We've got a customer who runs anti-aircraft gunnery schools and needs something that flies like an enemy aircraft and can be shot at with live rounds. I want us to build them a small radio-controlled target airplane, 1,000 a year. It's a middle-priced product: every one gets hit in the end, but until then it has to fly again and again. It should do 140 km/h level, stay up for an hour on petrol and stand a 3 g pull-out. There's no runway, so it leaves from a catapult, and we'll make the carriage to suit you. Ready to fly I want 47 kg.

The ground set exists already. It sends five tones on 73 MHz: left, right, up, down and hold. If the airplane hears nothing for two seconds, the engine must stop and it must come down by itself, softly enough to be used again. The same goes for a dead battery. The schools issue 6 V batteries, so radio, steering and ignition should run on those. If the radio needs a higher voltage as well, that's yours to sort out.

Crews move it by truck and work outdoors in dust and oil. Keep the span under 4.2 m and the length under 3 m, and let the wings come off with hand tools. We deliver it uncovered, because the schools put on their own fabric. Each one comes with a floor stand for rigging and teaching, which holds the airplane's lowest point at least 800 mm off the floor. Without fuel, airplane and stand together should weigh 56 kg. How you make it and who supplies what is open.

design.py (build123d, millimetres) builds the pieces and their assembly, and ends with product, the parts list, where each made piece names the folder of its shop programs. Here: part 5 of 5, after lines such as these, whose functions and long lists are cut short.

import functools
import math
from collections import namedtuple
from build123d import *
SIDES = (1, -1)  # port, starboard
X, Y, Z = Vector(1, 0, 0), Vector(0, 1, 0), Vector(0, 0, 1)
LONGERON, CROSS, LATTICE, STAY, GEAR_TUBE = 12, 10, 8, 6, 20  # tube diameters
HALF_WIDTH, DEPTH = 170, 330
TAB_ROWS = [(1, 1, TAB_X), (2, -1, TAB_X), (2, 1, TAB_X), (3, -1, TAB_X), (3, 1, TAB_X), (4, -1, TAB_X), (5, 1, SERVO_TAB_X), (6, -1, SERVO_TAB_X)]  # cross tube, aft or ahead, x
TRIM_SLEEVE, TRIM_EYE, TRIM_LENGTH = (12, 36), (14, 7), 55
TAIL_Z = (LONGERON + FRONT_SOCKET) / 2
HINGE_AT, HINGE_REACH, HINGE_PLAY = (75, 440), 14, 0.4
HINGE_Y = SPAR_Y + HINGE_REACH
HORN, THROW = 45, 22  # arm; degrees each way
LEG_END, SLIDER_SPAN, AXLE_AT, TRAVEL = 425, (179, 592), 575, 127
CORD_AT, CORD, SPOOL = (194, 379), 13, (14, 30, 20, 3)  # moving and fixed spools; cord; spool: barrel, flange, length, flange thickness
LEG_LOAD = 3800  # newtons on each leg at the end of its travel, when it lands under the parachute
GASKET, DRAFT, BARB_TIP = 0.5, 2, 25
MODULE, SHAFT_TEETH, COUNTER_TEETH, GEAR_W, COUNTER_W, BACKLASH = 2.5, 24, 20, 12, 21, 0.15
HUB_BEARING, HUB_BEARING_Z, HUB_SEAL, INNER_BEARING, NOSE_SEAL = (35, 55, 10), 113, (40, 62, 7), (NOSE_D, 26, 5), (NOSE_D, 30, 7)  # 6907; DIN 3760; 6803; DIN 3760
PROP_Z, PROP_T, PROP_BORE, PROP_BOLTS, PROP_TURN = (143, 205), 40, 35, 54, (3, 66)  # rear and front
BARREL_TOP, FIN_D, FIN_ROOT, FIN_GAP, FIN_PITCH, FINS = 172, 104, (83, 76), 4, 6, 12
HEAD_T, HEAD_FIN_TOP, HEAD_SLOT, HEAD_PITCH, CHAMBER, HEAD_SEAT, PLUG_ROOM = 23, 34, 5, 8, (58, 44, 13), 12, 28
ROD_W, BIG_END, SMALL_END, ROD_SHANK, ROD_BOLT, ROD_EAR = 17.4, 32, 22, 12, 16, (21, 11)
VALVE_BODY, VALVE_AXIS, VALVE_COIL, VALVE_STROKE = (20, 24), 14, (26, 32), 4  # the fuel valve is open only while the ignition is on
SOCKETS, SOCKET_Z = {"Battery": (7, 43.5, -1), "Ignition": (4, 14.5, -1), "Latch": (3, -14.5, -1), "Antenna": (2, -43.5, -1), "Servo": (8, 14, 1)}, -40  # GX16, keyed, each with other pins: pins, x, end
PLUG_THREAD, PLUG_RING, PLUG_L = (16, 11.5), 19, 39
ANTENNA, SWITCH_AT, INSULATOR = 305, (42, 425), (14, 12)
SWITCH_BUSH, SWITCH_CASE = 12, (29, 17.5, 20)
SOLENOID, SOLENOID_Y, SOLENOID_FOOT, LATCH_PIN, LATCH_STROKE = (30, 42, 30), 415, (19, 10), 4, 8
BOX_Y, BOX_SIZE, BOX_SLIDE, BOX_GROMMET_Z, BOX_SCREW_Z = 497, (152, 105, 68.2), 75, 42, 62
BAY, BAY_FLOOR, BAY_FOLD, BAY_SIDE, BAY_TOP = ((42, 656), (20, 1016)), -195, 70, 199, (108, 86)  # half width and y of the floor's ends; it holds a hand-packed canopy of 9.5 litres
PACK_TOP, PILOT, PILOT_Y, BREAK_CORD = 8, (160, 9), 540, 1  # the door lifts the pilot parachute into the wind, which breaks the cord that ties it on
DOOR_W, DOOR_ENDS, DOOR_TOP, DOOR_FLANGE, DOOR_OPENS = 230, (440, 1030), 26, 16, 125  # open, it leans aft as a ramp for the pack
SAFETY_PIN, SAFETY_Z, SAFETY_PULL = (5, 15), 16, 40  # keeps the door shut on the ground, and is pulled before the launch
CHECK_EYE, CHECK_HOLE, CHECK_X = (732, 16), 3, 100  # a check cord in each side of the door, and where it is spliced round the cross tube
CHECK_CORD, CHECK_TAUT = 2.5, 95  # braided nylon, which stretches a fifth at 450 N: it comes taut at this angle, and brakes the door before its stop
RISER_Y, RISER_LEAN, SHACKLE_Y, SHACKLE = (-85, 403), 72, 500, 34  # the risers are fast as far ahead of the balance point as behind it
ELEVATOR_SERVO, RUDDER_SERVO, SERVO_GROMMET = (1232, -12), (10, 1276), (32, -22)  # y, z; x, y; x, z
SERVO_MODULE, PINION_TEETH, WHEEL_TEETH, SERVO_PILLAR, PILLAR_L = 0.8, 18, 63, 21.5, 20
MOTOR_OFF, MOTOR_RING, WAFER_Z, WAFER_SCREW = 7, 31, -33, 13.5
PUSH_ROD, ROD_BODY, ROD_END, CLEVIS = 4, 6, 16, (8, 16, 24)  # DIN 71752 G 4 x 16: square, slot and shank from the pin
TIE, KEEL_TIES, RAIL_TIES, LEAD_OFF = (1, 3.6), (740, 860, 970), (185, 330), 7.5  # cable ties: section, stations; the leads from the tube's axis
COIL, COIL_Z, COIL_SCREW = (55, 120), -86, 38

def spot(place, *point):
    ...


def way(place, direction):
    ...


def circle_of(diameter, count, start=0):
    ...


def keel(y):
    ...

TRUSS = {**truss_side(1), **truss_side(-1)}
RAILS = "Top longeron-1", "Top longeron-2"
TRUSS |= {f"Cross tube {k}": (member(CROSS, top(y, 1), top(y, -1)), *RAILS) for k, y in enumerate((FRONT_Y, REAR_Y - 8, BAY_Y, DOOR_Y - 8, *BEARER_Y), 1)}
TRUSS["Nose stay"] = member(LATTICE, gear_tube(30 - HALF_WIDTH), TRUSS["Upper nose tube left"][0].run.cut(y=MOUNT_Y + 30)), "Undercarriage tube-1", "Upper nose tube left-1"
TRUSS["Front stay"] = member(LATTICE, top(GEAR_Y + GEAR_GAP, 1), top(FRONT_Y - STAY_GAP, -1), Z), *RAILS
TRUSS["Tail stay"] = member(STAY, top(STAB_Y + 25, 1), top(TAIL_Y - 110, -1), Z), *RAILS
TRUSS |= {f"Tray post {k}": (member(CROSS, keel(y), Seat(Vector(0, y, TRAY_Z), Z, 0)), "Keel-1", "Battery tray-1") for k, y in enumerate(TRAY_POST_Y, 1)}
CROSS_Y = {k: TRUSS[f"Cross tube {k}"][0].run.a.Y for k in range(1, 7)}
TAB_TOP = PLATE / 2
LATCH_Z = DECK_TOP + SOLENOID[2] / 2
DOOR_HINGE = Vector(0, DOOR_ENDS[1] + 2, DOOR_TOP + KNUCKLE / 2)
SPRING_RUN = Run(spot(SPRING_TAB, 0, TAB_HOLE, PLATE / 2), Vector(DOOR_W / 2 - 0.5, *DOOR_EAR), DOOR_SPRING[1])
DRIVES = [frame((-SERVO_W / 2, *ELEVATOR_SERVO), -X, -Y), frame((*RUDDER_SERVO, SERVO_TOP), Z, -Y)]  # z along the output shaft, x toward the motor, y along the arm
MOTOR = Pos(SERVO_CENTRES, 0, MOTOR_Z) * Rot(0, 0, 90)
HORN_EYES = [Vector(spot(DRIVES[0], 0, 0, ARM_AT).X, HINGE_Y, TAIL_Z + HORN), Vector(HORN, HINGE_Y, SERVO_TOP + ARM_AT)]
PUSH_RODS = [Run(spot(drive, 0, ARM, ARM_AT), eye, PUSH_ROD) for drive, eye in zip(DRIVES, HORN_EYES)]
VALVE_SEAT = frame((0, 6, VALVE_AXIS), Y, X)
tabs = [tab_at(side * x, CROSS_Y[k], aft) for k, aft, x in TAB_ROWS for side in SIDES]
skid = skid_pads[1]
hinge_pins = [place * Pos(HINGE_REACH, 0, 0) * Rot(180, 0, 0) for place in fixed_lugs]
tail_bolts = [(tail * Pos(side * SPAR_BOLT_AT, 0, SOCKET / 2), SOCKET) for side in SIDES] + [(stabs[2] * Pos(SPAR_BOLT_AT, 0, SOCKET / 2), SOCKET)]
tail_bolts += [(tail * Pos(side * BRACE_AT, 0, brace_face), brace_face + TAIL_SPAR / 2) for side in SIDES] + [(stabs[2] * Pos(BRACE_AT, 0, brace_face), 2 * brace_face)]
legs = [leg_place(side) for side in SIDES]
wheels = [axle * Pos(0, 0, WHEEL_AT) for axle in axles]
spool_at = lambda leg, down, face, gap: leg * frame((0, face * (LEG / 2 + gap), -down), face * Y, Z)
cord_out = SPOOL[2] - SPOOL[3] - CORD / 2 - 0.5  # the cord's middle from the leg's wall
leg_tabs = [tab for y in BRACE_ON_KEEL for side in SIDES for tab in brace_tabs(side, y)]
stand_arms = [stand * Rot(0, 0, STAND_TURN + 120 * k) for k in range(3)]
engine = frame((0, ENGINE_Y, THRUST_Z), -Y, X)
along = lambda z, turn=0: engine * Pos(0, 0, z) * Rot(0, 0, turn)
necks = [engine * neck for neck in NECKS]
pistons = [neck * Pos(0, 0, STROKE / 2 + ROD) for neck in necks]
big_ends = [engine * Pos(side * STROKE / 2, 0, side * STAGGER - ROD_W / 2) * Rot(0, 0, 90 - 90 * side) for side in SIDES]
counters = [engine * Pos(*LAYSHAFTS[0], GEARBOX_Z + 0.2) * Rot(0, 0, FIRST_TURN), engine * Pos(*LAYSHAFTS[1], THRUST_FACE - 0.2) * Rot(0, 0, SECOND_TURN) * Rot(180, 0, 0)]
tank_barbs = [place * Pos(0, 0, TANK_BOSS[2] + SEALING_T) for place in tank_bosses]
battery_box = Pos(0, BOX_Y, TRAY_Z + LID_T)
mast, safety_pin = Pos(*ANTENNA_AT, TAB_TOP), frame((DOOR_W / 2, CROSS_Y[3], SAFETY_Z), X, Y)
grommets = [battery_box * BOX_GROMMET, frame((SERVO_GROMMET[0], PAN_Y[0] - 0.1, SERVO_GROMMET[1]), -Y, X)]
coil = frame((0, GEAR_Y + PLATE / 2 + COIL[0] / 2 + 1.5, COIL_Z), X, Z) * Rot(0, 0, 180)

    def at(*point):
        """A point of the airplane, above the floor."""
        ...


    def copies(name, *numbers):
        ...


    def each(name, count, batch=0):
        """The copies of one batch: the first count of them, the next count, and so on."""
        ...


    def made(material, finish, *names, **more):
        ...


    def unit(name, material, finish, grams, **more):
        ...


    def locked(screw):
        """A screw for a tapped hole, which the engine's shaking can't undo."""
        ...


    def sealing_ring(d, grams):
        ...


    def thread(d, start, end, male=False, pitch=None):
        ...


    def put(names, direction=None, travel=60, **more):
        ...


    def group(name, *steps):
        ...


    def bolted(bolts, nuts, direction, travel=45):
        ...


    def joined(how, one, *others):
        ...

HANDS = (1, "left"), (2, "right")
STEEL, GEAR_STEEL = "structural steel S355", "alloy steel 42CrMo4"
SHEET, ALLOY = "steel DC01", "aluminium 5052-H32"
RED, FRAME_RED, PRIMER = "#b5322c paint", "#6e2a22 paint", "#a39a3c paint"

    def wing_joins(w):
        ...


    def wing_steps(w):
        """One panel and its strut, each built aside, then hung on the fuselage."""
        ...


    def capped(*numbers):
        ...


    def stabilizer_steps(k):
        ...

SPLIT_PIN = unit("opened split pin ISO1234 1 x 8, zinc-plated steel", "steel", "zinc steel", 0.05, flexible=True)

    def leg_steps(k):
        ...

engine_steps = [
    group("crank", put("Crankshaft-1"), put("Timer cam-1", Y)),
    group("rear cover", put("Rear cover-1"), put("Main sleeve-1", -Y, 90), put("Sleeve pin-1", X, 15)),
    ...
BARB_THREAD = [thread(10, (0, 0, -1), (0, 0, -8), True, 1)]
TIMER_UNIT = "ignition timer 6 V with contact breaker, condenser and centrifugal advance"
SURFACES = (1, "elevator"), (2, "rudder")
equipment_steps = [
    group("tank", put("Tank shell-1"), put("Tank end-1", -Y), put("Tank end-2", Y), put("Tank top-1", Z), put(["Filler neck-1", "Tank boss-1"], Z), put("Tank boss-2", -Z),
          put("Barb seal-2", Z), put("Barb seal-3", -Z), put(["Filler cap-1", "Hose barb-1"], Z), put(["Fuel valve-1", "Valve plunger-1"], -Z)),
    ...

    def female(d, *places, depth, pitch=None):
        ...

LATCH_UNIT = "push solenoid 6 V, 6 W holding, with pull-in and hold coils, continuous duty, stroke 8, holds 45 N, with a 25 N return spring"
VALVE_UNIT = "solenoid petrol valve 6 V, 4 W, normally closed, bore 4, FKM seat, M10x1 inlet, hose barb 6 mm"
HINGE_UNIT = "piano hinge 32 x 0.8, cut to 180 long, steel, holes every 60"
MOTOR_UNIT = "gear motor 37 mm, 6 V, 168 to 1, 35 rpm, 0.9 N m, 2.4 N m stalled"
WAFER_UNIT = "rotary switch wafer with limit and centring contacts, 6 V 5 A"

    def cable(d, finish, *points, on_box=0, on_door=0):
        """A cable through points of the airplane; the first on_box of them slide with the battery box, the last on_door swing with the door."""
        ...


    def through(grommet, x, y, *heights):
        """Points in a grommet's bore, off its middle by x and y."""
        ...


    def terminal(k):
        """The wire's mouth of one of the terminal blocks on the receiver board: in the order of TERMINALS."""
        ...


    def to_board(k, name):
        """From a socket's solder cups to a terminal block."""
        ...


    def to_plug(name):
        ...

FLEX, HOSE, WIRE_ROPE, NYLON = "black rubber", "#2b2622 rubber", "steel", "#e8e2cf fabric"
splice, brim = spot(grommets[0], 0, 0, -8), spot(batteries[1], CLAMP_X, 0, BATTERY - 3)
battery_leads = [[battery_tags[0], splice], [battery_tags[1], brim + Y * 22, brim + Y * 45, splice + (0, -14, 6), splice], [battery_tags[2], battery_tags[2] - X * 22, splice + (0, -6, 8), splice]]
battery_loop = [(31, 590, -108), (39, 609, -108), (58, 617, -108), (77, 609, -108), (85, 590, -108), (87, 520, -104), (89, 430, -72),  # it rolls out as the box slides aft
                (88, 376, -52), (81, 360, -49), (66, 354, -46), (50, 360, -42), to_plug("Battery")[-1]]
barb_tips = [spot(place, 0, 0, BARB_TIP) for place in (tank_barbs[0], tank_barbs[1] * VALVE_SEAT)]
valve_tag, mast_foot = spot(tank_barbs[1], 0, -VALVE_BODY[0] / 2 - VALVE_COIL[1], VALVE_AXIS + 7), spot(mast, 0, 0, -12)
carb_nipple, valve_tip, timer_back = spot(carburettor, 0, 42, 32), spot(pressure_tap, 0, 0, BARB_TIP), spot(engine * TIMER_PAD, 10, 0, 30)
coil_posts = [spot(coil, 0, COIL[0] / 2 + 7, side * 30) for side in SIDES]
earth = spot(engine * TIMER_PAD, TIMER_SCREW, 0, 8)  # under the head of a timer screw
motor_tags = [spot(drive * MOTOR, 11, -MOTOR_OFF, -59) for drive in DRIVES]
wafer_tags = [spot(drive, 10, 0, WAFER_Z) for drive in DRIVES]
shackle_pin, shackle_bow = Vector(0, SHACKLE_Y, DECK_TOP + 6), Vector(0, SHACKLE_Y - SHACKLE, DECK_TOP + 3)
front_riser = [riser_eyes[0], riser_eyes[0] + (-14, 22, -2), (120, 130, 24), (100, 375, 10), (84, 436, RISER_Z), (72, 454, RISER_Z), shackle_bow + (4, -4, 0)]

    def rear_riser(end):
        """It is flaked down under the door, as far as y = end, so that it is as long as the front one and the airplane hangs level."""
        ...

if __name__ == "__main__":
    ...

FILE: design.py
    spare = Polyline(*front_riser).length - Polyline(*rear_riser(SHACKLE_Y)).length
    check_knot, check_eye, CHECK_Z = Vector(CHECK_X, CROSS_Y[3], CROSS / 2 + 1), Vector(DOOR_W / 2 - 0.5, *CHECK_EYE), PACK_TOP + 1.5

    def check_cord(end):
        """It lies on the pack in a bight, as far as y = end. It stretches to catch the door, which the wind flings open."""
        bight = [(72, 700), (70, 830), (38, 900), (36, end), (46, end + 10), (56, end), (60, 900), (78, 830)]
        return [check_knot, (88, 648, CHECK_Z), *[(x, y, CHECK_Z) for x, y in bight], check_eye + (-14, 8, 0), check_eye]

    taut_eye = DOOR_HINGE + (check_eye - DOOR_HINGE).rotate(Axis.X, -CHECK_TAUT)
    bight_y = BAY[1][1] + ((taut_eye - check_knot).length - Polyline(*check_cord(BAY[1][1])).length) / 2
    bridle = [(0, 690, PACK_TOP - 1), *[(x + dx, y + dy * aft, CHECK_Z) for x, y, aft in ((-7, 990, 1), (-21, 670, -1)) for dx, dy in ((7, 0), (0, 7), (-7, 0))], (-26, 1000, CHECK_Z), (0, 1010, CHECK_Z + 3), (20, 990, CHECK_Z),
              (20, 680, CHECK_Z), (4, 640, 13), (0, PILOT_Y + PILOT[0] / 2 - 4, DOOR_TOP - 1 - PILOT[1])]  # flaked on the pack: from the canopy's crown to the pilot parachute

    def welded_in(name):
        """A member laid on the first of the two pieces that it joins."""
        return put(f"{name}-1", TRUSS[name][0].run.axis, 30)

    def side_names(hand):
        return [f"Post {k} {hand}" for k in range(1, 6)] + [f"Diagonal {k} {hand}" for k in range(1, 7)]

    truss_steps = [
        put("Keel-1"), put("Keel gusset-1", -Z), put([*each("Skid pad", 2), *each("Catapult lug", 2)], -Z), *[put(f"Plain tab-{n}", way(leg_tabs[n - 1], Y), 20) for n in (6, 8)],
        put("Lower nose tube left-1", X), put("Lower nose tube right-1", -X),
        *[welded_in(name) for hand in ("left", "right") for name in [*side_names(hand), f"Nose post {hand}"]],
        put(RAILS[0], (1, 0, 0.7)), *[welded_in(name) for name in (*(f"Cross tube {k}" for k in CROSS_Y), "Front stay", "Tail stay")], put(RAILS[1], (-1, 0, 0.7)),
        put("Undercarriage tube-1", (0, -1, 1)), put(each("Leg lug", 2), X), put(each("Leg lug", 2, 1), -X), put("Coil plate-1", path=[[0, 0, -2], [0, 20, 0], [0, 0, 170]]),
        *[put(f"Keel hanger {hand}-1", path=[[12 * side, 0, 0], list(TRUSS[f"Keel hanger {hand}"][0].run.axis * -8), [0, -20, 25]]) for side, (_, hand) in zip(SIDES, HANDS)],
        *[put(f"Plain tab-{n}", way(leg_tabs[n - 1], Y), 40) for n in (2, 4)], welded_in("Nose stay"), *[welded_in(f"{name} {hand}") for name in ("Upper nose tube", "Nose diagonal") for hand in ("left", "right")],
        welded_in("Tray post 1"), welded_in("Tray post 2"), put("Battery tray-1", path=[[0, 0, 20], [0, -12, 0], [0, 0, 180]]), put("Plain tab-9", -X, 30), put(copies("Plain tab", 10, 11, 12, 13), Z), put([*each("Hinge post", 2), "Safety lug-1", "Mast tab-1"], Z),
        put("Mount plate-1", -Y), put("Tail plate-1", Y), put("Rear socket-1", Y), put("Front socket-1", Z), put(["Fin socket-1", "Fin front socket-1"], Z),
        put(["Wing bridge-1", *each("Wing lug", 2), *each("Frame tab", len(tabs))], Z), put("Hinge bar-1", Z)]
    def tripod_steps(n, arm):
        return [put(each("Stand clasp", 2, n - 1), way(arm, X)), group(f"stand leg {n}", put(f"Stand leg-{n}"), put(f"Stand foot-{n}", -Z)), put(f"@stand leg {n}", way(arm, X)),
                *bolted(copies("Stand bolt", n, n + 3), copies("Stand nut", n, n + 3), way(arm, Y), 70)]

    stand_steps = [
        put("Stand post-1"), put("Stand spider-1", Z, 500), put("Stand spider-2", -Z), put(each("Stand lug", 6), -Z), *[put(f"Stand tie-{n}", way(arm, X)) for n, arm in enumerate(stand_arms, 1)],
        *[step for n, arm in enumerate(stand_arms, 1) for step in tripod_steps(n, arm)], put("Stand riser-1", Z, 260), put("Cradle saddle-1", -Y), put(each("Cradle cheek", 2), Z, 140)]

    product = {
        "name": "Radioplane OQ-2A radio-controlled target airplane",
        "yearly": 1000,
        "pieces": {
            **made(STEEL, FRAME_RED, "Keel", "Top longeron", "Mount plate", "Tail plate", "Keel gusset", "Wing bridge", "Wing lug", "Frame tab", "Mast tab", "Safety lug", "Catapult lug", "Skid pad", *TRUSS),
            **made(GEAR_STEEL, RED, "Undercarriage tube"),
            **made("spring steel", "black paint", "Tail skid"),
            "Skid screw": {"bought": "ISO4762 M5x20"}, "Skid nut": {"bought": "ISO7040 M5"},
            **made("spruce", "#e9a95a spruce", "Front spar", "Rear spar", "Trailing edge", "End rib"),
            **made("plywood", "#e6ae55 plywood", "Nose rib", "Centre rib", "Tail rib", "Wing gusset", "Spar doubler", "Strut doubler"),
            **made("plywood", "#eaa050 plywood", "Nose skin"),
            **made(STEEL, "#c8b52a paint", "Root strap", "Strut fitting"),
            **made(STEEL, RED, "Wing strut", "Strut tongue", "Strut fork", "Trim sleeve"),
            "Trim screw": {"bought": "eye bolt DIN444 M6x55", "material": "steel", "finish": "zinc steel", "grams": 17, "threads": [thread(6, (0, 0, -12), (0, 0, -TRIM_LENGTH), True)]},
            "Trim lock nut": {"bought": "ISO4035 M6"},
            "Spar washer": {"bought": "ISO7089 M5"}, "Front spar bolt": {"bought": "ISO4017 M5x30"}, "Rear spar bolt": {"bought": "ISO4017 M5x25"}, "Spar nut": {"bought": "ISO7040 M5"},
            "Wing bolt": {"bought": "ISO4017 M6x20"}, "Wing bolt nut": {"bought": "ISO7040 M6"},
            "Trim bolt": {"bought": "ISO4017 M6x20"}, "Trim bolt nut": {"bought": "ISO7040 M6"},
            **made(STEEL, FRAME_RED, "Rear socket", "Front socket", "Fin socket", "Fin front socket"),
            **made(STEEL, PRIMER, "Stabilizer spar", "Stabilizer bow", "Stabilizer rib", "Elevator spar", "Elevator bow", "Elevator rib", "Rudder spar", "Rudder bow", "Rudder rib", "Hinge lug", "Control horn", "Spar cap", "Fin brace"),
            "Hinge pin": {"bought": "clevis pin ISO2341 B 4 x 10, 1 mm cross hole, bronze", "material": "phosphor bronze", "finish": "bronze", "grams": 1.2},
            "Hinge split pin": SPLIT_PIN,
            "Tail bolt": {"bought": "ISO4762 M4x25"}, "Tail nut": {"bought": "ISO10511 M4"},
            **made(STEEL, RED, "Plain tab"), **made(GEAR_STEEL, RED, "Leg lug"),
            **made(STEEL, "#7a4c2a paint", "Cord spool", "Slider cap", "Leg brace left", "Leg brace right", "Drag brace left", "Drag brace right"), **made(GEAR_STEEL, "#7a4c2a paint", "Leg tongue", "Leg tube", "Leg slider", "Axle"),
            **made("aluminium 6061-T6", "#a9773f paint", "Wheel hub"),
            "Tyre": {"bought": "semi-pneumatic tyre 175 x 48", "material": "rubber", "finish": "black rubber", "grams": 430},
            "Wheel bush": {"bought": "sintered bronze bush 12 x 16 x 12", "material": "sintered bronze", "finish": "bronze", "grams": 7},
            "Shock cord": {"bought": "braided rubber shock cord ring, 13 mm, 350 round when free, 950 N at twice its length", "material": "rubber", "finish": "#dcc590 rubber", "grams": 55},
            "Axle washer": {"bought": "ISO7089 M12"},
            "Axle circlip": unit("shaft circlip DIN 471 12 x 1, groove 11.5 x 1.1", "spring steel", "blackened steel", 0.5, flexible=True),
            "Cord bolt": {"bought": "ISO4762 M8x80"}, "Cord nut": {"bought": "ISO7040 M8"},
            "Leg bolt": {"bought": "ISO4017 M6x20"}, "Leg nut": {"bought": "ISO7040 M6"},
            "Brace bolt": {"bought": "ISO4017 M5x12"}, "Brace nut": {"bought": "ISO7040 M5"},
            **made(STEEL, "#26242c paint", "Stand post", "Stand spider", "Stand leg", "Stand foot", "Stand tie", "Stand lug", "Stand clasp"),
            **made(STEEL, "#a9a293 paint", "Stand riser", "Cradle cheek", "Cradle saddle"),
            "Stand bolt": {"bought": "ISO4017 M8x60"}, "Stand nut": {"bought": "ISO7040 M8"},
            "Cradle bolt": {"bought": "ISO4017 M6x20"}, "Cradle nut": {"bought": "ISO7040 M6"}, "Saddle bolt": {"bought": "ISO4017 M6x16"}, "Saddle nut": {"bought": "ISO7040 M6"},
            **made("aluminium A356", "#c8403a paint", "Crankcase", "Rear cover", "Front cover", "Gear housing"),
            **made("aluminium 6061-T6", "#17191a paint", "Cylinder", "Cylinder head"),
            **made("aluminium 6061-T6", "aluminium", "Piston"),
            **made("cast iron", "cast iron", "Cylinder liner"),
            **made(STEEL, "blackened steel", "Exhaust stub"),
            **made("alloy steel 42CrMo4", "steel", "Crankshaft"),
            **made("case-hardening steel 16MnCr5", "steel", "Crank gear", "Hub gear", "Counter gear"), **made("bearing steel 100Cr6", "steel", "Layshaft"),
            **made("steel C45", "zinc steel", "Rear hub", "Front hub"),
            **made(STEEL, "zinc steel", "Faceplate"),
            **made("phosphor bronze", "bronze", "Main sleeve", "Connecting rod", "Rod cap"),
            **made("card", "grey card", "Case gasket", "Housing gasket", "Base gasket", "Carburettor gasket"),
            **made("copper", "copper", "Head gasket"),
            **made("maple", "#e9a23f maple", "Front propeller", "Rear propeller"),
            "Main bearing inner ring": {"bought": "BEARING 6204"}, "Main bearing outer ring": {"bought": "BEARING 6204"},
            "Nose bearing inner ring": {"bought": "BEARING 6803"}, "Nose bearing outer ring": {"bought": "BEARING 6803"},
            "Hub bearing inner ring": unit("ball bearing 6907, 35 x 55 x 10", "steel", "steel", 25), "Hub bearing outer ring": unit("ball bearing 6907, 35 x 55 x 10", "steel", "steel", 50),
            "Crank seal": unit("rotary shaft seal 20 x 35 x 7, type A, nbr", "rubber", "black rubber", 7), "Hub seal": unit("rotary shaft seal 40 x 62 x 7, type A, nbr", "rubber", "black rubber", 18),
            "Piston ring": unit("piston ring 60 x 2, a sprung split ring", "spring steel", "blackened steel", 6, flexible=True),
            "Crank circlip": unit("shaft circlip DIN 471 18 x 1.2, groove 17 x 1.3", "spring steel", "blackened steel", 1.1, flexible=True),
            "Hub circlip": unit("shaft circlip DIN 471 35 x 1.5, groove 33 x 1.6", "spring steel", "blackened steel", 4.07, flexible=True),
            "Main bearing circlip": unit("bore circlip DIN 472 47 x 1.75, groove 49.5 x 1.85", "spring steel", "blackened steel", 6.5, flexible=True),
            "Hub bearing circlip": unit("bore circlip DIN 472 55 x 2, groove 58 x 2.15", "spring steel", "blackened steel", 9, flexible=True),
            "Nose seal": unit("rotary shaft seal 17 x 30 x 7, type A, fkm", "rubber", "black rubber", 6),
            "Key": unit("parallel key DIN6885 A 6 x 6 x 14, steel C45", "steel C45", "bright steel", 3.59), "Hub key": unit("parallel key DIN6885 A 5 x 5 x 20, steel C45", "steel C45", "bright steel", 3.71),
            "Needle bearing": unit("drawn cup needle bearing HK1210, 12 x 16 x 10", "steel", "steel", 4.6), "Head washer": unit("conical load washer DIN 6796 M6", "spring steel", "blackened steel", 1.4),
            "Gudgeon pin": unit("hollow gudgeon pin 14 x 50, hardened and ground", "steel", "steel", 40), "Pin circlip": unit("bore circlip DIN 472 14 x 1, groove 14.6 x 1.1", "spring steel", "blackened steel", 0.5, flexible=True),
            "Rod dowel": {"bought": "ISO2338 3x10"}, "Ring peg": {"bought": "ISO2338 2x6"}, "Sleeve pin": {"bought": "ISO2338 4x12"}, "Stub pin": {"bought": "ISO2338 4x28"},
            "Spark plug": unit("spark plug M14 x 1.25", "steel", "white ceramic", 45, threads=[thread(14, (0, 0, 0), (0, 0, -9.5), True, 1.25)]),
            "Carburettor": unit("flanged carburettor 20 mm with needle valve, fixed throttle", "aluminium", "brass", 90),
            "Timer": unit(TIMER_UNIT, "aluminium", "aluminium", 110), "Timer cam": unit(TIMER_UNIT, "steel", "steel", 30),
            "Screw seal": sealing_ring(5, 0.4), "Plug seal": sealing_ring(8, 0.5), "Barb seal": sealing_ring(10, 0.6),
            "Check valve": unit("check valve M10x1 with hose barb 6 mm, brass", "brass", "brass", 14, threads=BARB_THREAD),
            "Rear cover screw": locked("ISO4762 M6x20"), "Front cover screw": locked("ISO10642 M6x20"), "Housing screw": locked("ISO4762 M5x45"), "Oil plug": locked("ISO4017 M8x10"),
            "Mount screw": locked("ISO4762 M8x16"), "Rod screw": locked("ISO4762 M4x20"), "Head screw": locked("ISO4762 M6x110"), "Propeller bolt": locked("ISO4017 M6x50"),
            "Nose washer": {"bought": "ISO7089 M12"}, "Nose nut": {"bought": "ISO7040 M12"}, "Carburettor screw": locked("ISO4762 M5x12"), "Timer screw": locked("ISO4762 M4x10"),
            **made(SHEET, "#e4dfc0 paint", "Tank shell", "Tank end", "Tank top"),
            **made(STEEL, "#e4dfc0 paint", "Filler neck", "Tank boss"),
            **made(ALLOY, "#3a3a38 paint", "Receiver case", "Receiver lid", "Battery box", "Battery lid"),
            **made(ALLOY, "#8d8467 paint", "Parachute tray"),
            **made(ALLOY, "#f0564e paint", "Door"),
            **made(ALLOY, "#efeadc paint", "Servo chassis", "Servo pan"),
            **made(ALLOY, "aluminium", "Motor plate"),
            **made(SHEET, FRAME_RED, "Battery tray"),
            **made(STEEL, FRAME_RED, "Hinge post", "Hinge bar", "Coil plate"),
            **made(STEEL, "zinc steel", "Servo arm", "Elevator rod", "Rudder rod"),
            **made(STEEL, "zinc steel", "Antenna", threads=[thread(4, (0, 0, 0), (0, 0, 12), True)]),
            **made("free-cutting steel 11SMnPb30", "steel", "Servo shaft", "Servo pinion"),
            **made("brass C360", "brass", "Servo gear"),
            **made("spring steel", "blackened steel", "Door spring"),
            **made("FR4", "green", "Receiver board"),
            "Filler cap": unit("pressure fuel cap M24 x 1.5 with gasket, 0.2 bar relief valve and bleed button", "brass", "brass", 70, threads=[thread(24, (0, 0, 0), (0, 0, -10), True, 1.5)]),
            "Hose barb": unit("hose barb fitting M10x1, hose 6 mm, straight, brass", "brass", "brass", 13.8, threads=BARB_THREAD),
            "Fuel valve": unit(VALVE_UNIT, "brass", "brass", 130, threads=BARB_THREAD), "Valve plunger": unit(VALVE_UNIT, "stainless steel", "steel", 9),
            **{f"{name} socket": unit(f"GX aviation connector, 16 mm panel socket, {pins} pins, 125 V, {7 if pins < 4 else 5} A", "brass", "nickel plated", 11.7,
                                      threads=[thread(PLUG_THREAD[0], (0, 0, 0.5), (0, 0, PLUG_THREAD[1]), True, 1)]) for name, (pins, *_) in SOCKETS.items()},
            **{f"{name} plug": unit(f"GX aviation plug GX16-{pins}, {pins} contacts, 7 mm cable, 200 V, {7 if pins < 4 else 5} A", "brass", "nickel plated", 24,
                                    threads=[thread(PLUG_THREAD[0], (0, 0, 3.5), (0, 0, PLUG_THREAD[1] - 1), pitch=1)]) for name, (pins, *_) in SOCKETS.items()},
            "Socket nut": unit("thin panel nut M16x1, hexagon 18, 2 thick, brass", "brass", "nickel plated", 1.4, threads=[thread(PLUG_THREAD[0], (0, 0, 0), (0, 0, 2), pitch=1)]),
            "Safety pin": unit("ball detent pin 5 x 15 with pull ring", "steel", "zinc steel", 5),
            "Grommet": unit("rubber grommet for a 12 mm hole, 12 x 8, 1 mm panel", "rubber", "black rubber", 0.87, flexible=True),
            "Antenna base": unit("feed-through antenna insulator, M8 stud, M4 socket", "bakelite", "white ceramic", 3, threads=[thread(8, (0, 0, 0), (0, 0, -9), True), *female(4, (0, 0, INSULATOR[1]), depth=-8)]),
            "Latch solenoid": unit(LATCH_UNIT, "steel", "blackened steel", 220), "Latch plunger": unit(LATCH_UNIT, "steel", "steel", 22),
            "Radio battery": unit("sealed lead-acid battery of lantern size 4R25, 6 V, 5 Ah", "lead acid", "#56593a plastic", 820),
            "Ignition battery": unit("alkaline dry battery 6 V, 6 Ah, four D cells", "alkaline", "#56593a plastic", 560),
            "Plate battery": unit("layer battery 90 V, 0.2 Ah", "zinc carbon", "#56593a plastic", 230),
            "Clamp screw": unit("wing screw M5 x 10, DIN 316, zinc steel", "steel", "zinc steel", 7, threads=[thread(5, (0, 0, 0), (0, 0, -10), True)]),
            "Parachute": unit("parachute 7.3 m, packed with its lines", "fabric", "#e8e2cf fabric", 3600), "Pilot parachute": unit("pilot parachute, packed", "fabric", "#e8e2cf fabric", 80),
            "Break cord": unit("cotton break cord 1 mm, parts at 20 N", "fabric", "#e8e2cf fabric", 0.2, flexible=True),
            **{name: unit("cable tie 3.6 x 100, nylon", "PA6", "black plastic", 0.4, flexible=True) for name in ("Keel tie", "Longeron tie")},
            "Shackle": unit("D shackle 6 mm with screw pin", "steel", "zinc steel", 35),
            "Fixed leaf": unit(HINGE_UNIT, "steel", "zinc steel", 27), "Moving leaf": unit(HINGE_UNIT, "steel", "zinc steel", 23),
            "Door rivet": {"bought": "RIVET 3x1.8"}, "Bar rivet": {"bought": "RIVET 3x2.8"},
            "Servo spacer": unit("aluminium round spacer M4 x 20, plain, outside 8", "aluminium", "aluminium", 1.9),
            "Pillar": unit("aluminium round spacer M3 x 20, threaded, outside 6", "aluminium", "aluminium", 1.2, threads=female(3, (0, 0, 0), depth=PILLAR_L)),
            "Servo bush": unit("flanged sintered bush 8 x 12 x 8, flange 16 x 2", "sintered bronze", "bronze", 4.5),
            "Servo motor": unit(MOTOR_UNIT, "steel", "zinc steel", 158, threads=female(3, *[(x, y - MOTOR_OFF, 0) for x, y in circle_of(MOTOR_RING, 6, 30)], depth=-3.5)), "Motor shaft": unit(MOTOR_UNIT, "steel", "steel", 7),
            "Switch wafer": unit(WAFER_UNIT, "phenolic laminate", "brown plastic", 2.5), "Switch rotor": unit(WAFER_UNIT, "phenolic laminate", "brass", 0.4),
            "Clevis": unit("clevis DIN 71752 G 4 x 16, M4, zinc-plated", "steel", "zinc steel", 7, threads=female(4, (0, 0, CLEVIS[1]), depth=CLEVIS[2] - CLEVIS[1])),
            "Rod pin": unit("clevis pin ISO2341 B 4 x 12, 1 mm cross hole, bronze", "phosphor bronze", "bronze", 1.4), "Rod split pin": SPLIT_PIN,
            "Ignition coil": unit("twin-spark ignition coil 6 V, 2 A, with mounting band", "steel", "#2c2a2a plastic", 750),
            "Tab screw": locked("ISO7045 M4x8"), "Coil screw": locked("ISO7045 M4x8"), "Servo screw": locked("ISO7045 M4x30"), "Board screw": locked("ISO7045 M3x6"), "Motor screw": locked("ISO7045 M3x6"),
            "Pillar screw": locked("ISO7045 M3x8"), "Arm screw": locked("ISO7045 M3x8"), "Wafer screw": locked("ISO7045 M3x12"), "Grub screw": locked("ISO4026 M3x3"), "Gear pin": {"bought": "ISO2338 3x16"},
            **{name: {"bought": "TAPPING 2.9x6.5"} for name in ("Case screw", "Latch screw", "Lid screw")},
            "Standoff": {"bought": "STANDOFF M3x8"}, "Clinch nut": {"bought": "CLINCH M5"}, "Clamp washer": {"bought": "ISO7089 M5"}, "Antenna nut": {"bought": "ISO4035 M8"}, "Clevis nut": {"bought": "ISO4032 M4"},
            "Arm washer": unit("large washer ISO7093 M3, 3.2 x 9 x 0.8", "steel", "zinc steel", 0.35),
            "Master switch": unit("toggle switch M12, on-off, SPST, 10 A 250 V", "brass", "nickel plated", 26, threads=[thread(SWITCH_BUSH, (0, 0, 0.5), (0, 0, SWITCH_BUSH), True, 1)]),
            "Switch nut": unit("thin panel nut M12x1, hexagon 14, 2 thick, brass", "brass", "nickel plated", 1, threads=[thread(SWITCH_BUSH, (0, 0, 0), (0, 0, 2), pitch=1)]),
        },
        "bodies": {
            "frame": ["Keel-1"],
            "elevator": ["Elevator spar-1", "Elevator bow-1", *each("Elevator rib", 4), *copies("Hinge lug", 7, 8, 9, 10), "Control horn-1", *copies("Spar cap", 4, 5)],
            "rudder": ["Rudder spar-1", "Rudder bow-1", *each("Rudder rib", 2), *copies("Hinge lug", 11, 12), "Control horn-2", *copies("Spar cap", 6, 7)],
            **{f"{hand} leg": [f"Leg slider-{n}", f"Slider cap-{n}", f"Axle-{n}", f"Cord bolt-{n}", f"Cord nut-{n}", *copies("Cord spool", 4 * n - 3, 4 * n - 2), f"Axle washer-{n}", f"Axle circlip-{n}"] for n, hand in HANDS},
            **{f"{hand} wheel": [f"Wheel hub-{n}", f"Tyre-{n}", *each("Wheel bush", 2, n - 1)] for n, hand in HANDS},
            "crank": ["Crankshaft-1", "Main bearing inner ring-1", *each("Nose bearing inner ring", 2), "Key-1", "Hub key-1", "Crank gear-1", "Crank circlip-1", "Timer cam-1", "Front hub-1", "Front propeller-1", "Faceplate-2",
                      *each("Propeller bolt", 6, 1), "Nose washer-1", "Nose nut-1"],
            "rear propeller": ["Rear hub-1", "Hub bearing inner ring-1", *each("Nose bearing outer ring", 2), "Nose seal-1", "Key-2", "Hub gear-1", "Hub circlip-1", "Rear propeller-1", "Faceplate-1", *each("Propeller bolt", 6)],
            **{f"counter gear {n}": [f"Counter gear-{n}", *each("Needle bearing", 2, n - 1)] for n in (1, 2)},
            **{f"{hand} rod": [f"Connecting rod-{n}", f"Rod cap-{n}", *each("Rod screw", 2, n - 1), *each("Rod dowel", 2, n - 1)] for n, hand in HANDS},
            **{f"{hand} piston": [f"Piston-{n}", f"Gudgeon pin-{n}", *(copy for piece in ("Piston ring", "Ring peg", "Pin circlip") for copy in each(piece, 2, n - 1))] for n, hand in HANDS},
            "battery box": ["Battery box-1", "Battery lid-1", *each("Lid screw", 3), "Radio battery-1", "Ignition battery-1", "Plate battery-1", *each("Clinch nut", 2), *each("Clamp washer", 2), *each("Clamp screw", 2), "Grommet-1"],
            "latch": ["Latch plunger-1"], "fuel valve": ["Valve plunger-1"], "safety pin": ["Safety pin-1"],
            "door": ["Door-1", "Moving leaf-1", *each("Door rivet", 3), "Pilot parachute-1", "Break cord-1"],
            **{f"{name} motor": [f"{piece}-{n}" for piece in ("Motor shaft", "Servo pinion", "Grub screw")] for n, name in SURFACES},
            **{f"{name} arm": [f"{piece}-{n}" for piece in ("Servo shaft", "Servo gear", "Gear pin", "Switch rotor", "Servo arm", "Arm washer", "Arm screw")] for n, name in SURFACES},
            **{f"{name} rod": [f"{name.title()} rod-1", *(copy for piece in ("Clevis", "Clevis nut", "Rod pin", "Rod split pin") for copy in each(piece, 2, n - 1))] for n, name in SURFACES},
        },
        "joins": [
            # the truss is gas welded in a jig
            *[[f"{name}-1", end, "weld"] for name, (_, *ends) in TRUSS.items() for end in ends],
            *joined("weld", "Keel-1", "Mount plate-1", "Tail plate-1", "Keel gusset-1", *each("Skid pad", 2), *each("Catapult lug", 2)),
            *[join for k in (0, 1) for join in joined("weld", RAILS[k], "Undercarriage tube-1", "Tail plate-1", "Wing bridge-1", f"Wing lug-{k + 1}")],
            ["Cross tube 1-1", "Wing bridge-1", "weld"], ["Cross tube 2-1", "Mast tab-1", "weld"], ["Cross tube 3-1", "Safety lug-1", "weld"],
            *[join for n, (k, *_) in enumerate(TAB_ROWS) for join in joined("weld", f"Cross tube {k}-1", *each("Frame tab", 2, n))],
            *wing_joins(0), *wing_joins(1),
            *joined("weld", "Tail plate-1", "Rear socket-1", "Fin socket-1"), ["Rear socket-1", "Fin socket-1", "weld"], *joined("weld", "Front socket-1", "Fin front socket-1", *RAILS),
            *[join for k in range(3) for join in joined("weld", f"Stabilizer spar-{k + 1}", f"Stabilizer bow-{k + 1}", f"Stabilizer rib-{k + 1}", f"Spar cap-{k + 1}", *each("Hinge lug", 2, k))],
            *[[f"Stabilizer rib-{n}", f"Stabilizer bow-{n}", "weld"] for n in (1, 2, 3)],
            *joined("weld", "Elevator spar-1", "Elevator bow-1", *each("Elevator rib", 4), *copies("Hinge lug", 7, 8, 9, 10), "Control horn-1", *copies("Spar cap", 4, 5)), *joined("weld", "Elevator bow-1", *each("Elevator rib", 4)),
            *joined("weld", "Rudder spar-1", "Rudder bow-1", *each("Rudder rib", 2), *copies("Hinge lug", 11, 12), "Control horn-2", *copies("Spar cap", 6, 7)), *joined("weld", "Rudder bow-1", *each("Rudder rib", 2)),
            *joined("weld", "Undercarriage tube-1", *each("Leg lug", 4)), *joined("weld", "Keel-1", *copies("Plain tab", 2, 4, 6, 8)),
            *[join for n in (1, 2) for join in joined("weld", f"Leg tube-{n}", f"Leg tongue-{n}", *copies("Plain tab", 2 * n - 1, 2 * n + 3), *copies("Cord spool", 4 * n - 1, 4 * n))],
            *[join for n in (1, 2) for join in joined("weld", f"Leg slider-{n}", f"Axle-{n}", f"Slider cap-{n}")],
            *[join for n in (1, 2) for join in joined("press", f"Wheel hub-{n}", f"Tyre-{n}", *each("Wheel bush", 2, n - 1))],
            *joined("weld", "Stand post-1", "Stand riser-1", *each("Stand spider", 2)), *joined("weld", "Stand riser-1", *each("Cradle cheek", 2), "Cradle saddle-1"),
            *joined("weld", "Stand spider-1", *each("Stand lug", 6)), *joined("weld", "Stand spider-2", *each("Stand tie", 3)),
            *[join for n in (1, 2, 3) for join in (*joined("weld", f"Stand tie-{n}", *each("Stand clasp", 2, n - 1)), [f"Stand leg-{n}", f"Stand foot-{n}", "weld"])],
            *joined("press", "Rear cover-1", "Main sleeve-1", "Sleeve pin-1"), *joined("press", "Front cover-1", "Main bearing outer ring-1", "Crank seal-1", *each("Layshaft", 2)),
            *joined("press", "Gear housing-1", "Hub bearing outer ring-1", "Hub seal-1"), *joined("press", "Rear hub-1", "Hub bearing inner ring-1", "Hub gear-1", "Nose bearing outer ring-2", "Nose seal-1"),
            *joined("press", "Crankshaft-1", "Main bearing inner ring-1", "Nose bearing inner ring-1", "Crank gear-1", "Timer cam-1"),
            *[join for n in (1, 2) for join in (*joined("press", f"Counter gear-{n}", *each("Needle bearing", 2, n - 1)), *joined("press", f"Piston-{n}", *each("Ring peg", 2, n - 1)),
                                                 *joined("press", f"Rod cap-{n}", *each("Rod dowel", 2, n - 1)), *joined("press", f"Cylinder-{n}", f"Cylinder liner-{n}", f"Exhaust stub-{n}", f"Stub pin-{n}"))],
            *joined("weld", "Tank top-1", "Tank shell-1", *each("Tank end", 2), "Filler neck-1", "Tank boss-1"), *joined("weld", "Tank shell-1", *each("Tank end", 2), "Tank boss-2"),
            *joined("press", "Receiver case-1", *each("Standoff", 6)), *joined("press", "Battery box-1", *each("Clinch nut", 2)),
            *[[f"Grommet-{n}", wall, "snap"] for n, wall in enumerate(("Battery box-1", "Servo pan-1"), 1)],
            *joined("tie", "Keel-1", *each("Keel tie", 3)), *joined("tie", RAILS[0], *each("Longeron tie", 2)),
            ["Parachute-1", "Parachute tray-1", "rests"], ["Shackle-1", "Receiver lid-1", "rests"],  # stowed, they hang together by the risers
            *joined("tie", "Break cord-1", "Pilot parachute-1", "Door-1"),
            *joined("weld", RAILS[0], *copies("Plain tab", 9, 10, 12)), *joined("weld", RAILS[1], *copies("Plain tab", 11, 13)),
            *joined("weld", "Cross tube 4-1", *each("Hinge post", 2)), *joined("weld", "Hinge bar-1", *each("Hinge post", 2)), ["Undercarriage tube-1", "Coil plate-1", "weld"],
            *[join for n in (1, 2) for join in (["Servo chassis-1", f"Servo bush-{2 * n - 1}", "press"], [f"Motor plate-{n}", f"Servo bush-{2 * n}", "press"], [f"Servo shaft-{n}", f"Gear pin-{n}", "press"])],
        ],
        "joints": [
            {"name": "elevator", "type": "hinge", "on": "frame", "moves": "elevator", "at": at(0, HINGE_Y, TAIL_Z), "axis": [1, 0, 0], "range": [-THROW, THROW]},
            {"name": "rudder", "type": "hinge", "on": "frame", "moves": "rudder", "at": at(0, HINGE_Y, TAIL_Z + HINGE_AT[0]), "axis": [0, 0, 1], "range": [-THROW, THROW]},
            *[{"name": f"{hand} leg", "type": "slide", "on": "frame", "moves": f"{hand} leg", "at": at(spot(legs[n - 1], 0, 0, -CORD_AT[1])), "axis": list(way(legs[n - 1], Z)), "range": [0, TRAVEL]} for n, hand in HANDS],
            *[{"name": f"{hand} wheel", "type": "hinge", "on": f"{hand} leg", "moves": f"{hand} wheel", "at": at(wheels[n - 1].position), "axis": [1, 0, 0]} for n, hand in HANDS],
            {"name": "crank", "type": "hinge", "on": "frame", "moves": "crank", "at": at(engine.position), "axis": [0, -1, 0]},
            {"name": "rear propeller", "type": "hinge", "on": "frame", "moves": "rear propeller", "at": at(along(HUB_BEARING_Z).position), "axis": [0, -1, 0]},
            *[{"name": f"counter gear {n}", "type": "hinge", "on": "frame", "moves": f"counter gear {n}", "at": at(place.position), "axis": [0, -1, 0]} for n, place in enumerate(counters, 1)],
            *[{"name": f"{hand} rod", "type": "hinge", "on": "crank", "moves": f"{hand} rod", "at": at(spot(big_ends[n - 1], 0, 0, ROD_W / 2)), "axis": [0, -1, 0]} for n, hand in HANDS],
            *[{"name": f"{hand} piston", "type": "slide", "on": "frame", "moves": f"{hand} piston", "at": at(pistons[n - 1].position), "axis": [SIDES[n - 1], 0, 0]} for n, hand in HANDS],
            {"name": "battery box", "type": "slide", "on": "frame", "moves": "battery box", "at": at(battery_box.position), "axis": [0, 1, 0], "range": [-BOX_SLIDE, BOX_SLIDE], "holds_by": ["Clamp screw-1", "Battery tray-1"]},
            {"name": "latch", "type": "slide", "on": "frame", "moves": "latch", "at": at(0, SOLENOID_Y, LATCH_Z), "axis": [0, -1, 0], "range": [0, LATCH_STROKE]},
            {"name": "fuel valve", "type": "slide", "on": "frame", "moves": "fuel valve", "at": at((tank_barbs[1] * VALVE_SEAT).position), "axis": [0, 1, 0], "range": [0, VALVE_STROKE]},
            {"name": "safety pin", "type": "slide", "on": "frame", "moves": "safety pin", "at": at(safety_pin.position), "axis": [1, 0, 0], "range": [0, SAFETY_PULL], "loose": True},
            {"name": "door", "type": "hinge", "on": "frame", "moves": "door", "at": at(DOOR_HINGE), "axis": [-1, 0, 0], "range": [0, DOOR_OPENS], "after": {"safety pin": SAFETY_PULL, "latch": LATCH_STROKE}, "holds_by": ["Latch plunger-1", "Door-1"]},
            *[{"name": f"{name} {piece}", "type": "hinge", "on": on, "moves": f"{name} {piece}", "at": at(point), "axis": list(way(DRIVES[n - 1], Z))} for n, name in SURFACES
              for piece, on, point in (("motor", "frame", (DRIVES[n - 1] * MOTOR).position), ("arm", "frame", DRIVES[n - 1].position), ("rod", f"{name} arm", PUSH_RODS[n - 1].a))],
        ],
        "stops": [
            *[{"joint": f"{hand} leg", "at": end, "between": [f"Cord bolt-{n}", f"Leg tube-{n}"]} for n, hand in HANDS for end in (0, TRAVEL)],
            *[{"joint": "battery box", "at": side * BOX_SLIDE, "between": [f"Clamp screw-{1 + (side > 0)}", "Battery tray-1"]} for side in SIDES],
            {"joint": "door", "at": 0, "between": ["Door-1", "Receiver lid-1"]}, {"joint": "door", "at": DOOR_OPENS, "between": ["Door-1", "Hinge post-1"]},
        ],
        "loops": [
            *[{"between": [f"{hand} rod", f"{hand} piston"], "at": at(pistons[n - 1].position), "axis": [0, -1, 0]} for n, hand in HANDS],
            *[{"between": [f"{name} rod", name], "at": at(HORN_EYES[n - 1]), "axis": list(way(DRIVES[n - 1], Z))} for n, name in SURFACES],
        ],
        "couples": [
            {"follows": "counter gear 1", "drive": "crank", "ratio": -SHAFT_TEETH / COUNTER_TEETH, "between": ["Counter gear-1", "Crank gear-1"]},
            {"follows": "counter gear 2", "drive": "counter gear 1", "ratio": -1, "between": ["Counter gear-2", "Counter gear-1"]},
            {"follows": "rear propeller", "drive": "counter gear 2", "ratio": -COUNTER_TEETH / SHAFT_TEETH, "between": ["Hub gear-1", "Counter gear-2"]},
            *[{"follows": f"{name} motor", "drive": f"{name} arm", "ratio": -WHEEL_TEETH / PINION_TEETH, "between": [f"Servo pinion-{n}", f"Servo gear-{n}"]} for n, name in SURFACES],
        ],
        "springs": [
            *[{"copy": f"Shock cord-{2 * n - 1 + (face < 0)}", "from": ["frame", at(spool_at(legs[n - 1], CORD_AT[1], face, cord_out).position)],
               "to": [f"{hand} leg", at(spool_at(legs[n - 1], CORD_AT[0], face, cord_out).position)]} for n, hand in HANDS for face in SIDES],
            {"copy": "Door spring-1", "from": ["frame", at(SPRING_RUN.a)], "to": ["door", at(SPRING_RUN.b)]},
        ],
        "drives": [
            {"joint": "crank", "by": ["Cylinder liner-1", "Piston-1"], "rated": 11.3, "peak": 13, "speed": 3800 * 6},
            *[{"joint": name, "by": [f"Servo motor-{n}", f"Motor shaft-{n}"], "rated": 3.7, "peak": 9.9, "speed": 45} for n, name in SURFACES],
            # the coil holds the bolt against the spring that draws it, and rated is what is left over
            {"joint": "latch", "by": ["Latch solenoid-1", "Latch plunger-1"], "rated": 20, "peak": 20, "speed": 200},
            {"joint": "fuel valve", "by": ["Fuel valve-1", "Valve plunger-1"], "rated": 3, "peak": 3, "speed": 200},
        ],
        # 6 V, 6 A at most: radio battery, on two pins each way of the battery plug, master switch, 6.3 A fuse; valve heaters 1.6 A, latch 1 A by the latch plug, one servo motor at a time, 3.2 A stalled, by the servo plug.
        # 90 V, 40 mA: plate battery, 100 mA fuse, valves and the five relay coils; nothing flows while the heaters are cold.
        # 6 V, 2.7 A: ignition battery, 3.15 A fuse, parachute relay, ignition plug; coil, timer, and back by the earth lead, 2 A; fuel valve, 0.7 A. The coil fires both spark plugs at once.
        # Up, down, left and right relays reverse the motors through their switch wafers, which end the travel; with neither rudder relay in, the wafer runs the rudder home.
        # Stop: any of the five tones holds the parachute relay; 2 s after the last one it drops, ignition, fuel valve and latch go dead, and the door springs open.
        # A battery's or a motor's cores are drawn as one lead; the hoses go on over their barbs and are wired there, the risers and check cords are spliced at their ends, and the cords' bights pay out as the door opens
        "cables": [
            *[cable(3, FLEX, *lead, on_box=len(lead)) for lead in battery_leads],
            cable(7, FLEX, splice, *through(grommets[0], 0, 0, 8), *battery_loop, on_box=2),
            *[cable(2.5, FLEX, *to_board(k, name)) for name, blocks in (("Battery", (0, 1, 2)), ("Ignition", (3,)), ("Latch", (4,)), ("Antenna", (6,)), ("Servo", (7, 8, 9, 10))) for k in blocks],
            cable(3, FLEX, coil_posts[0], coil_posts[0] + Y * 25, (110, 20, -30), (140, 140, -20), *[(HALF_WIDTH - LEAD_OFF, y, 0) for y in (RAIL_TIES[0] - 12, *RAIL_TIES, RAIL_TIES[1] + 12)], (130, 360, -16), (50, 358, -22), *to_plug("Ignition")),
            cable(3, FLEX, valve_tag, valve_tag + Y * 14, (8, 330, -222), (14, 360, -190), (14, 360, -70), *to_plug("Ignition")),
            cable(2.5, FLEX, coil_posts[0] + Y * 25, (38, -34, -110), (34, -70, -130), (28, -150, -136), (28, -260, -105), earth + Y * 14, earth),
            cable(3, FLEX, coil_posts[1], coil_posts[1] + Y * 14, (coil_posts[1].X, -62, -125), (-25, -150, -140), (0, -260, -100), timer_back + Y * 14, timer_back),
            *[cable(6, FLEX, spot(coil, 0, 0, side * COIL[1] / 2), (side * 76, -93, -85), (side * 92, -150, -75), (side * 150, -260, -70), (side * 245, -380, -84), tip + (side * 30, 18, 0), tip + X * side * 14, tip)
              for side, tip in zip(SIDES, (spot(neck, 0, 0, BARREL_TOP + HEAD_T + 45) for neck in necks))],
            cable(3, FLEX, (-SOLENOID[0] / 2, SOLENOID_Y - 14, 16), (-26, 392, 15), (-28, 372, 8), (-26, 362, -16), *to_plug("Latch")),
            cable(3, FLEX, (*SWITCH_AT, TAB_TOP - SWITCH_CASE[2] - 8), (SWITCH_AT[0] + 14, SWITCH_AT[1], -32), (SWITCH_AT[0] + 15, SWITCH_AT[1] - 2, -50), terminal(5)[0] - Y * 9 + Z * 6, terminal(5)[0] - Y * 4, terminal(5)[0]),
            cable(2.5, FLEX, mast_foot, mast_foot - Z * 7, (-20, 356, -26), *to_plug("Antenna")),
            *[cable(d, FLEX, *end, (x, 1090, -70), (x, 1050, -170), (x, 1030, -222), *[keel(y).point + (x, 0, LEAD_OFF + 0.8) for y in (KEEL_TIES[2] + 20, *KEEL_TIES[::-1], KEEL_TIES[0] - 20)], (x, 670, -268), (x, 644, -215),
                    (x + 8, 645, -70), *to_plug("Servo")) for d, x, end in (
                (3, 2.3, [motor_tags[0], motor_tags[0] + (1, -14, 0), *through(grommets[1], 0, 0, -6, 8)]), (4.5, -1.6, [motor_tags[1], motor_tags[1] + (0, -14, -5), (4, 1160, -58)]))],
            cable(3, FLEX, wafer_tags[0], wafer_tags[0] + (12, -6, 0), (20, 1215, -14), (38, 1208, -16), motor_tags[0] + Y * 2),
            cable(3, FLEX, wafer_tags[1], wafer_tags[1] + (0, -3, -12), (RUDDER_SERVO[0], 1258, -40), (RUDDER_SERVO[0] + 4, 1256, -58), motor_tags[1] + Y * 2),
            cable(9, HOSE, barb_tips[1], barb_tips[1] - Y * 14, (0, 40, -232), (0, -120, -205), (0, -215, -140), (14, -245, -62), carb_nipple + Y * 22, carb_nipple),
            cable(9, HOSE, barb_tips[0], barb_tips[0] + Z * 10, (-45, 155, 72), (-45, 100, 30), (-45, 40, -80), (-35, -100, -175), (-18, -230, -160), valve_tip + Y * 30, valve_tip),
            *[cable(2.5, WIRE_ROPE, *[(side * x, y, z) for x, y, z in path]) for path in (front_riser, rear_riser(SHACKLE_Y + spare / 4)) for side in SIDES],
            *[cable(CHECK_CORD, NYLON, *[(side * x, y, z) for x, y, z in check_cord(bight_y)], on_door=2) for side in SIDES],
            cable(4, WIRE_ROPE, shackle_pin + Y * 3, shackle_pin + (0, 100, 2), (0, 640, 9), (0, BAY[0][1] + 4, PACK_TOP - 3)),
            cable(3, NYLON, *bridle, on_door=2),
        ],

        "order": [
            *stand_steps, group("truss", *truss_steps), put("@truss", Z, 100), *bolted(each("Cradle bolt", 2), each("Cradle nut", 2), X), *bolted(each("Saddle bolt", 2), each("Saddle nut", 2), -Y, 30),
            put("Tail skid-1", -Z), *bolted(each("Skid screw", 4), each("Skid nut", 4), -way(skid, Z)),
            *stabilizer_steps(0), *stabilizer_steps(1), *stabilizer_steps(2), put("Fin brace-1", (1, 0, 1)), put("Fin brace-2", (-1, 0, 1)),
            *bolted(copies("Tail bolt", 4, 5), copies("Tail nut", 4, 5), Z), *bolted("Tail bolt-6", "Tail nut-6", way(tail_bolts[5][0], Z)),
            group("elevator", put("Elevator spar-1"), put("Control horn-1", -X, 500), put(each("Elevator rib", 4), Y), put("Elevator bow-1", Y), put(copies("Hinge lug", 7, 8, 9, 10), -Y), *capped(4, 5)),
            group("rudder", put("Rudder spar-1"), put("Control horn-2", -Z), put(each("Rudder rib", 2), Y), put("Rudder bow-1", Y), put(copies("Hinge lug", 11, 12), -Y), *capped(6, 7)),
            put("@elevator", Y), put("@rudder", Y), *[put(f"Hinge pin-{k + 1}", way(place, Z), 15) for k, place in enumerate(hinge_pins)], put(each("Hinge split pin", 6), in_place="opened"),
            *equipment_steps, *leg_steps(0), *leg_steps(1), *wing_steps(0), *wing_steps(1), *engine_steps,
        ],
        "tools": [{"on": "Front hub-1", "at": at(along(PROP_Z[1]).position), "payload_kg": 0}],
        "show": [{"move": {"safety pin": SAFETY_PULL, "fuel valve": VALVE_STROKE}, "seconds": 0.5}, {"move": {"crank": 720}, "seconds": 1.5, "steady": True}, {"move": {"crank": 1260, "rudder": THROW, "elevator": THROW}, "seconds": 1.1, "steady": True},
                 {"move": {"crank": 1980, "rudder": -THROW, "elevator": -THROW}, "seconds": 1.5, "steady": True}, {"move": {"crank": 2160, "rudder": 0, "elevator": 0, "latch": LATCH_STROKE, "fuel valve": 0}, "seconds": 0.7},
                 {"move": {"door": DOOR_OPENS}, "seconds": 0.8}, {"move": {"left leg": TRAVEL, "right leg": TRAVEL, "left wheel": 180, "right wheel": 180}, "seconds": 0.8}],
        "spec": {"size": [3730, 2640, None], "grams": 47000 - 5000 + 14000, "volts": 6, "run_hours": 1,  # as asked for: the airplane less its fuel, and what the 56 kg leave for the stand
                 "loads": [{"in": "Tank shell-1", "bar": 0.2}, *[{"joint": name, "newton_metres": 3.2} for _, name in SURFACES], *[{"joint": f"{hand} leg", "newtons": LEG_LOAD} for _, hand in HANDS]],
                 "flows": [{"of": "petrol", "bar": 0.14, "bore": 3.5, "in": at(spot(tank_barbs[0], 0, 0, BARB_TIP - 2)), "out": at(spot(tank_barbs[1] * VALVE_SEAT, 0, 0, BARB_TIP - 2)),
                            "open": {"fuel valve": VALVE_STROKE}, "shut": {"fuel valve": 0}}]},
    }
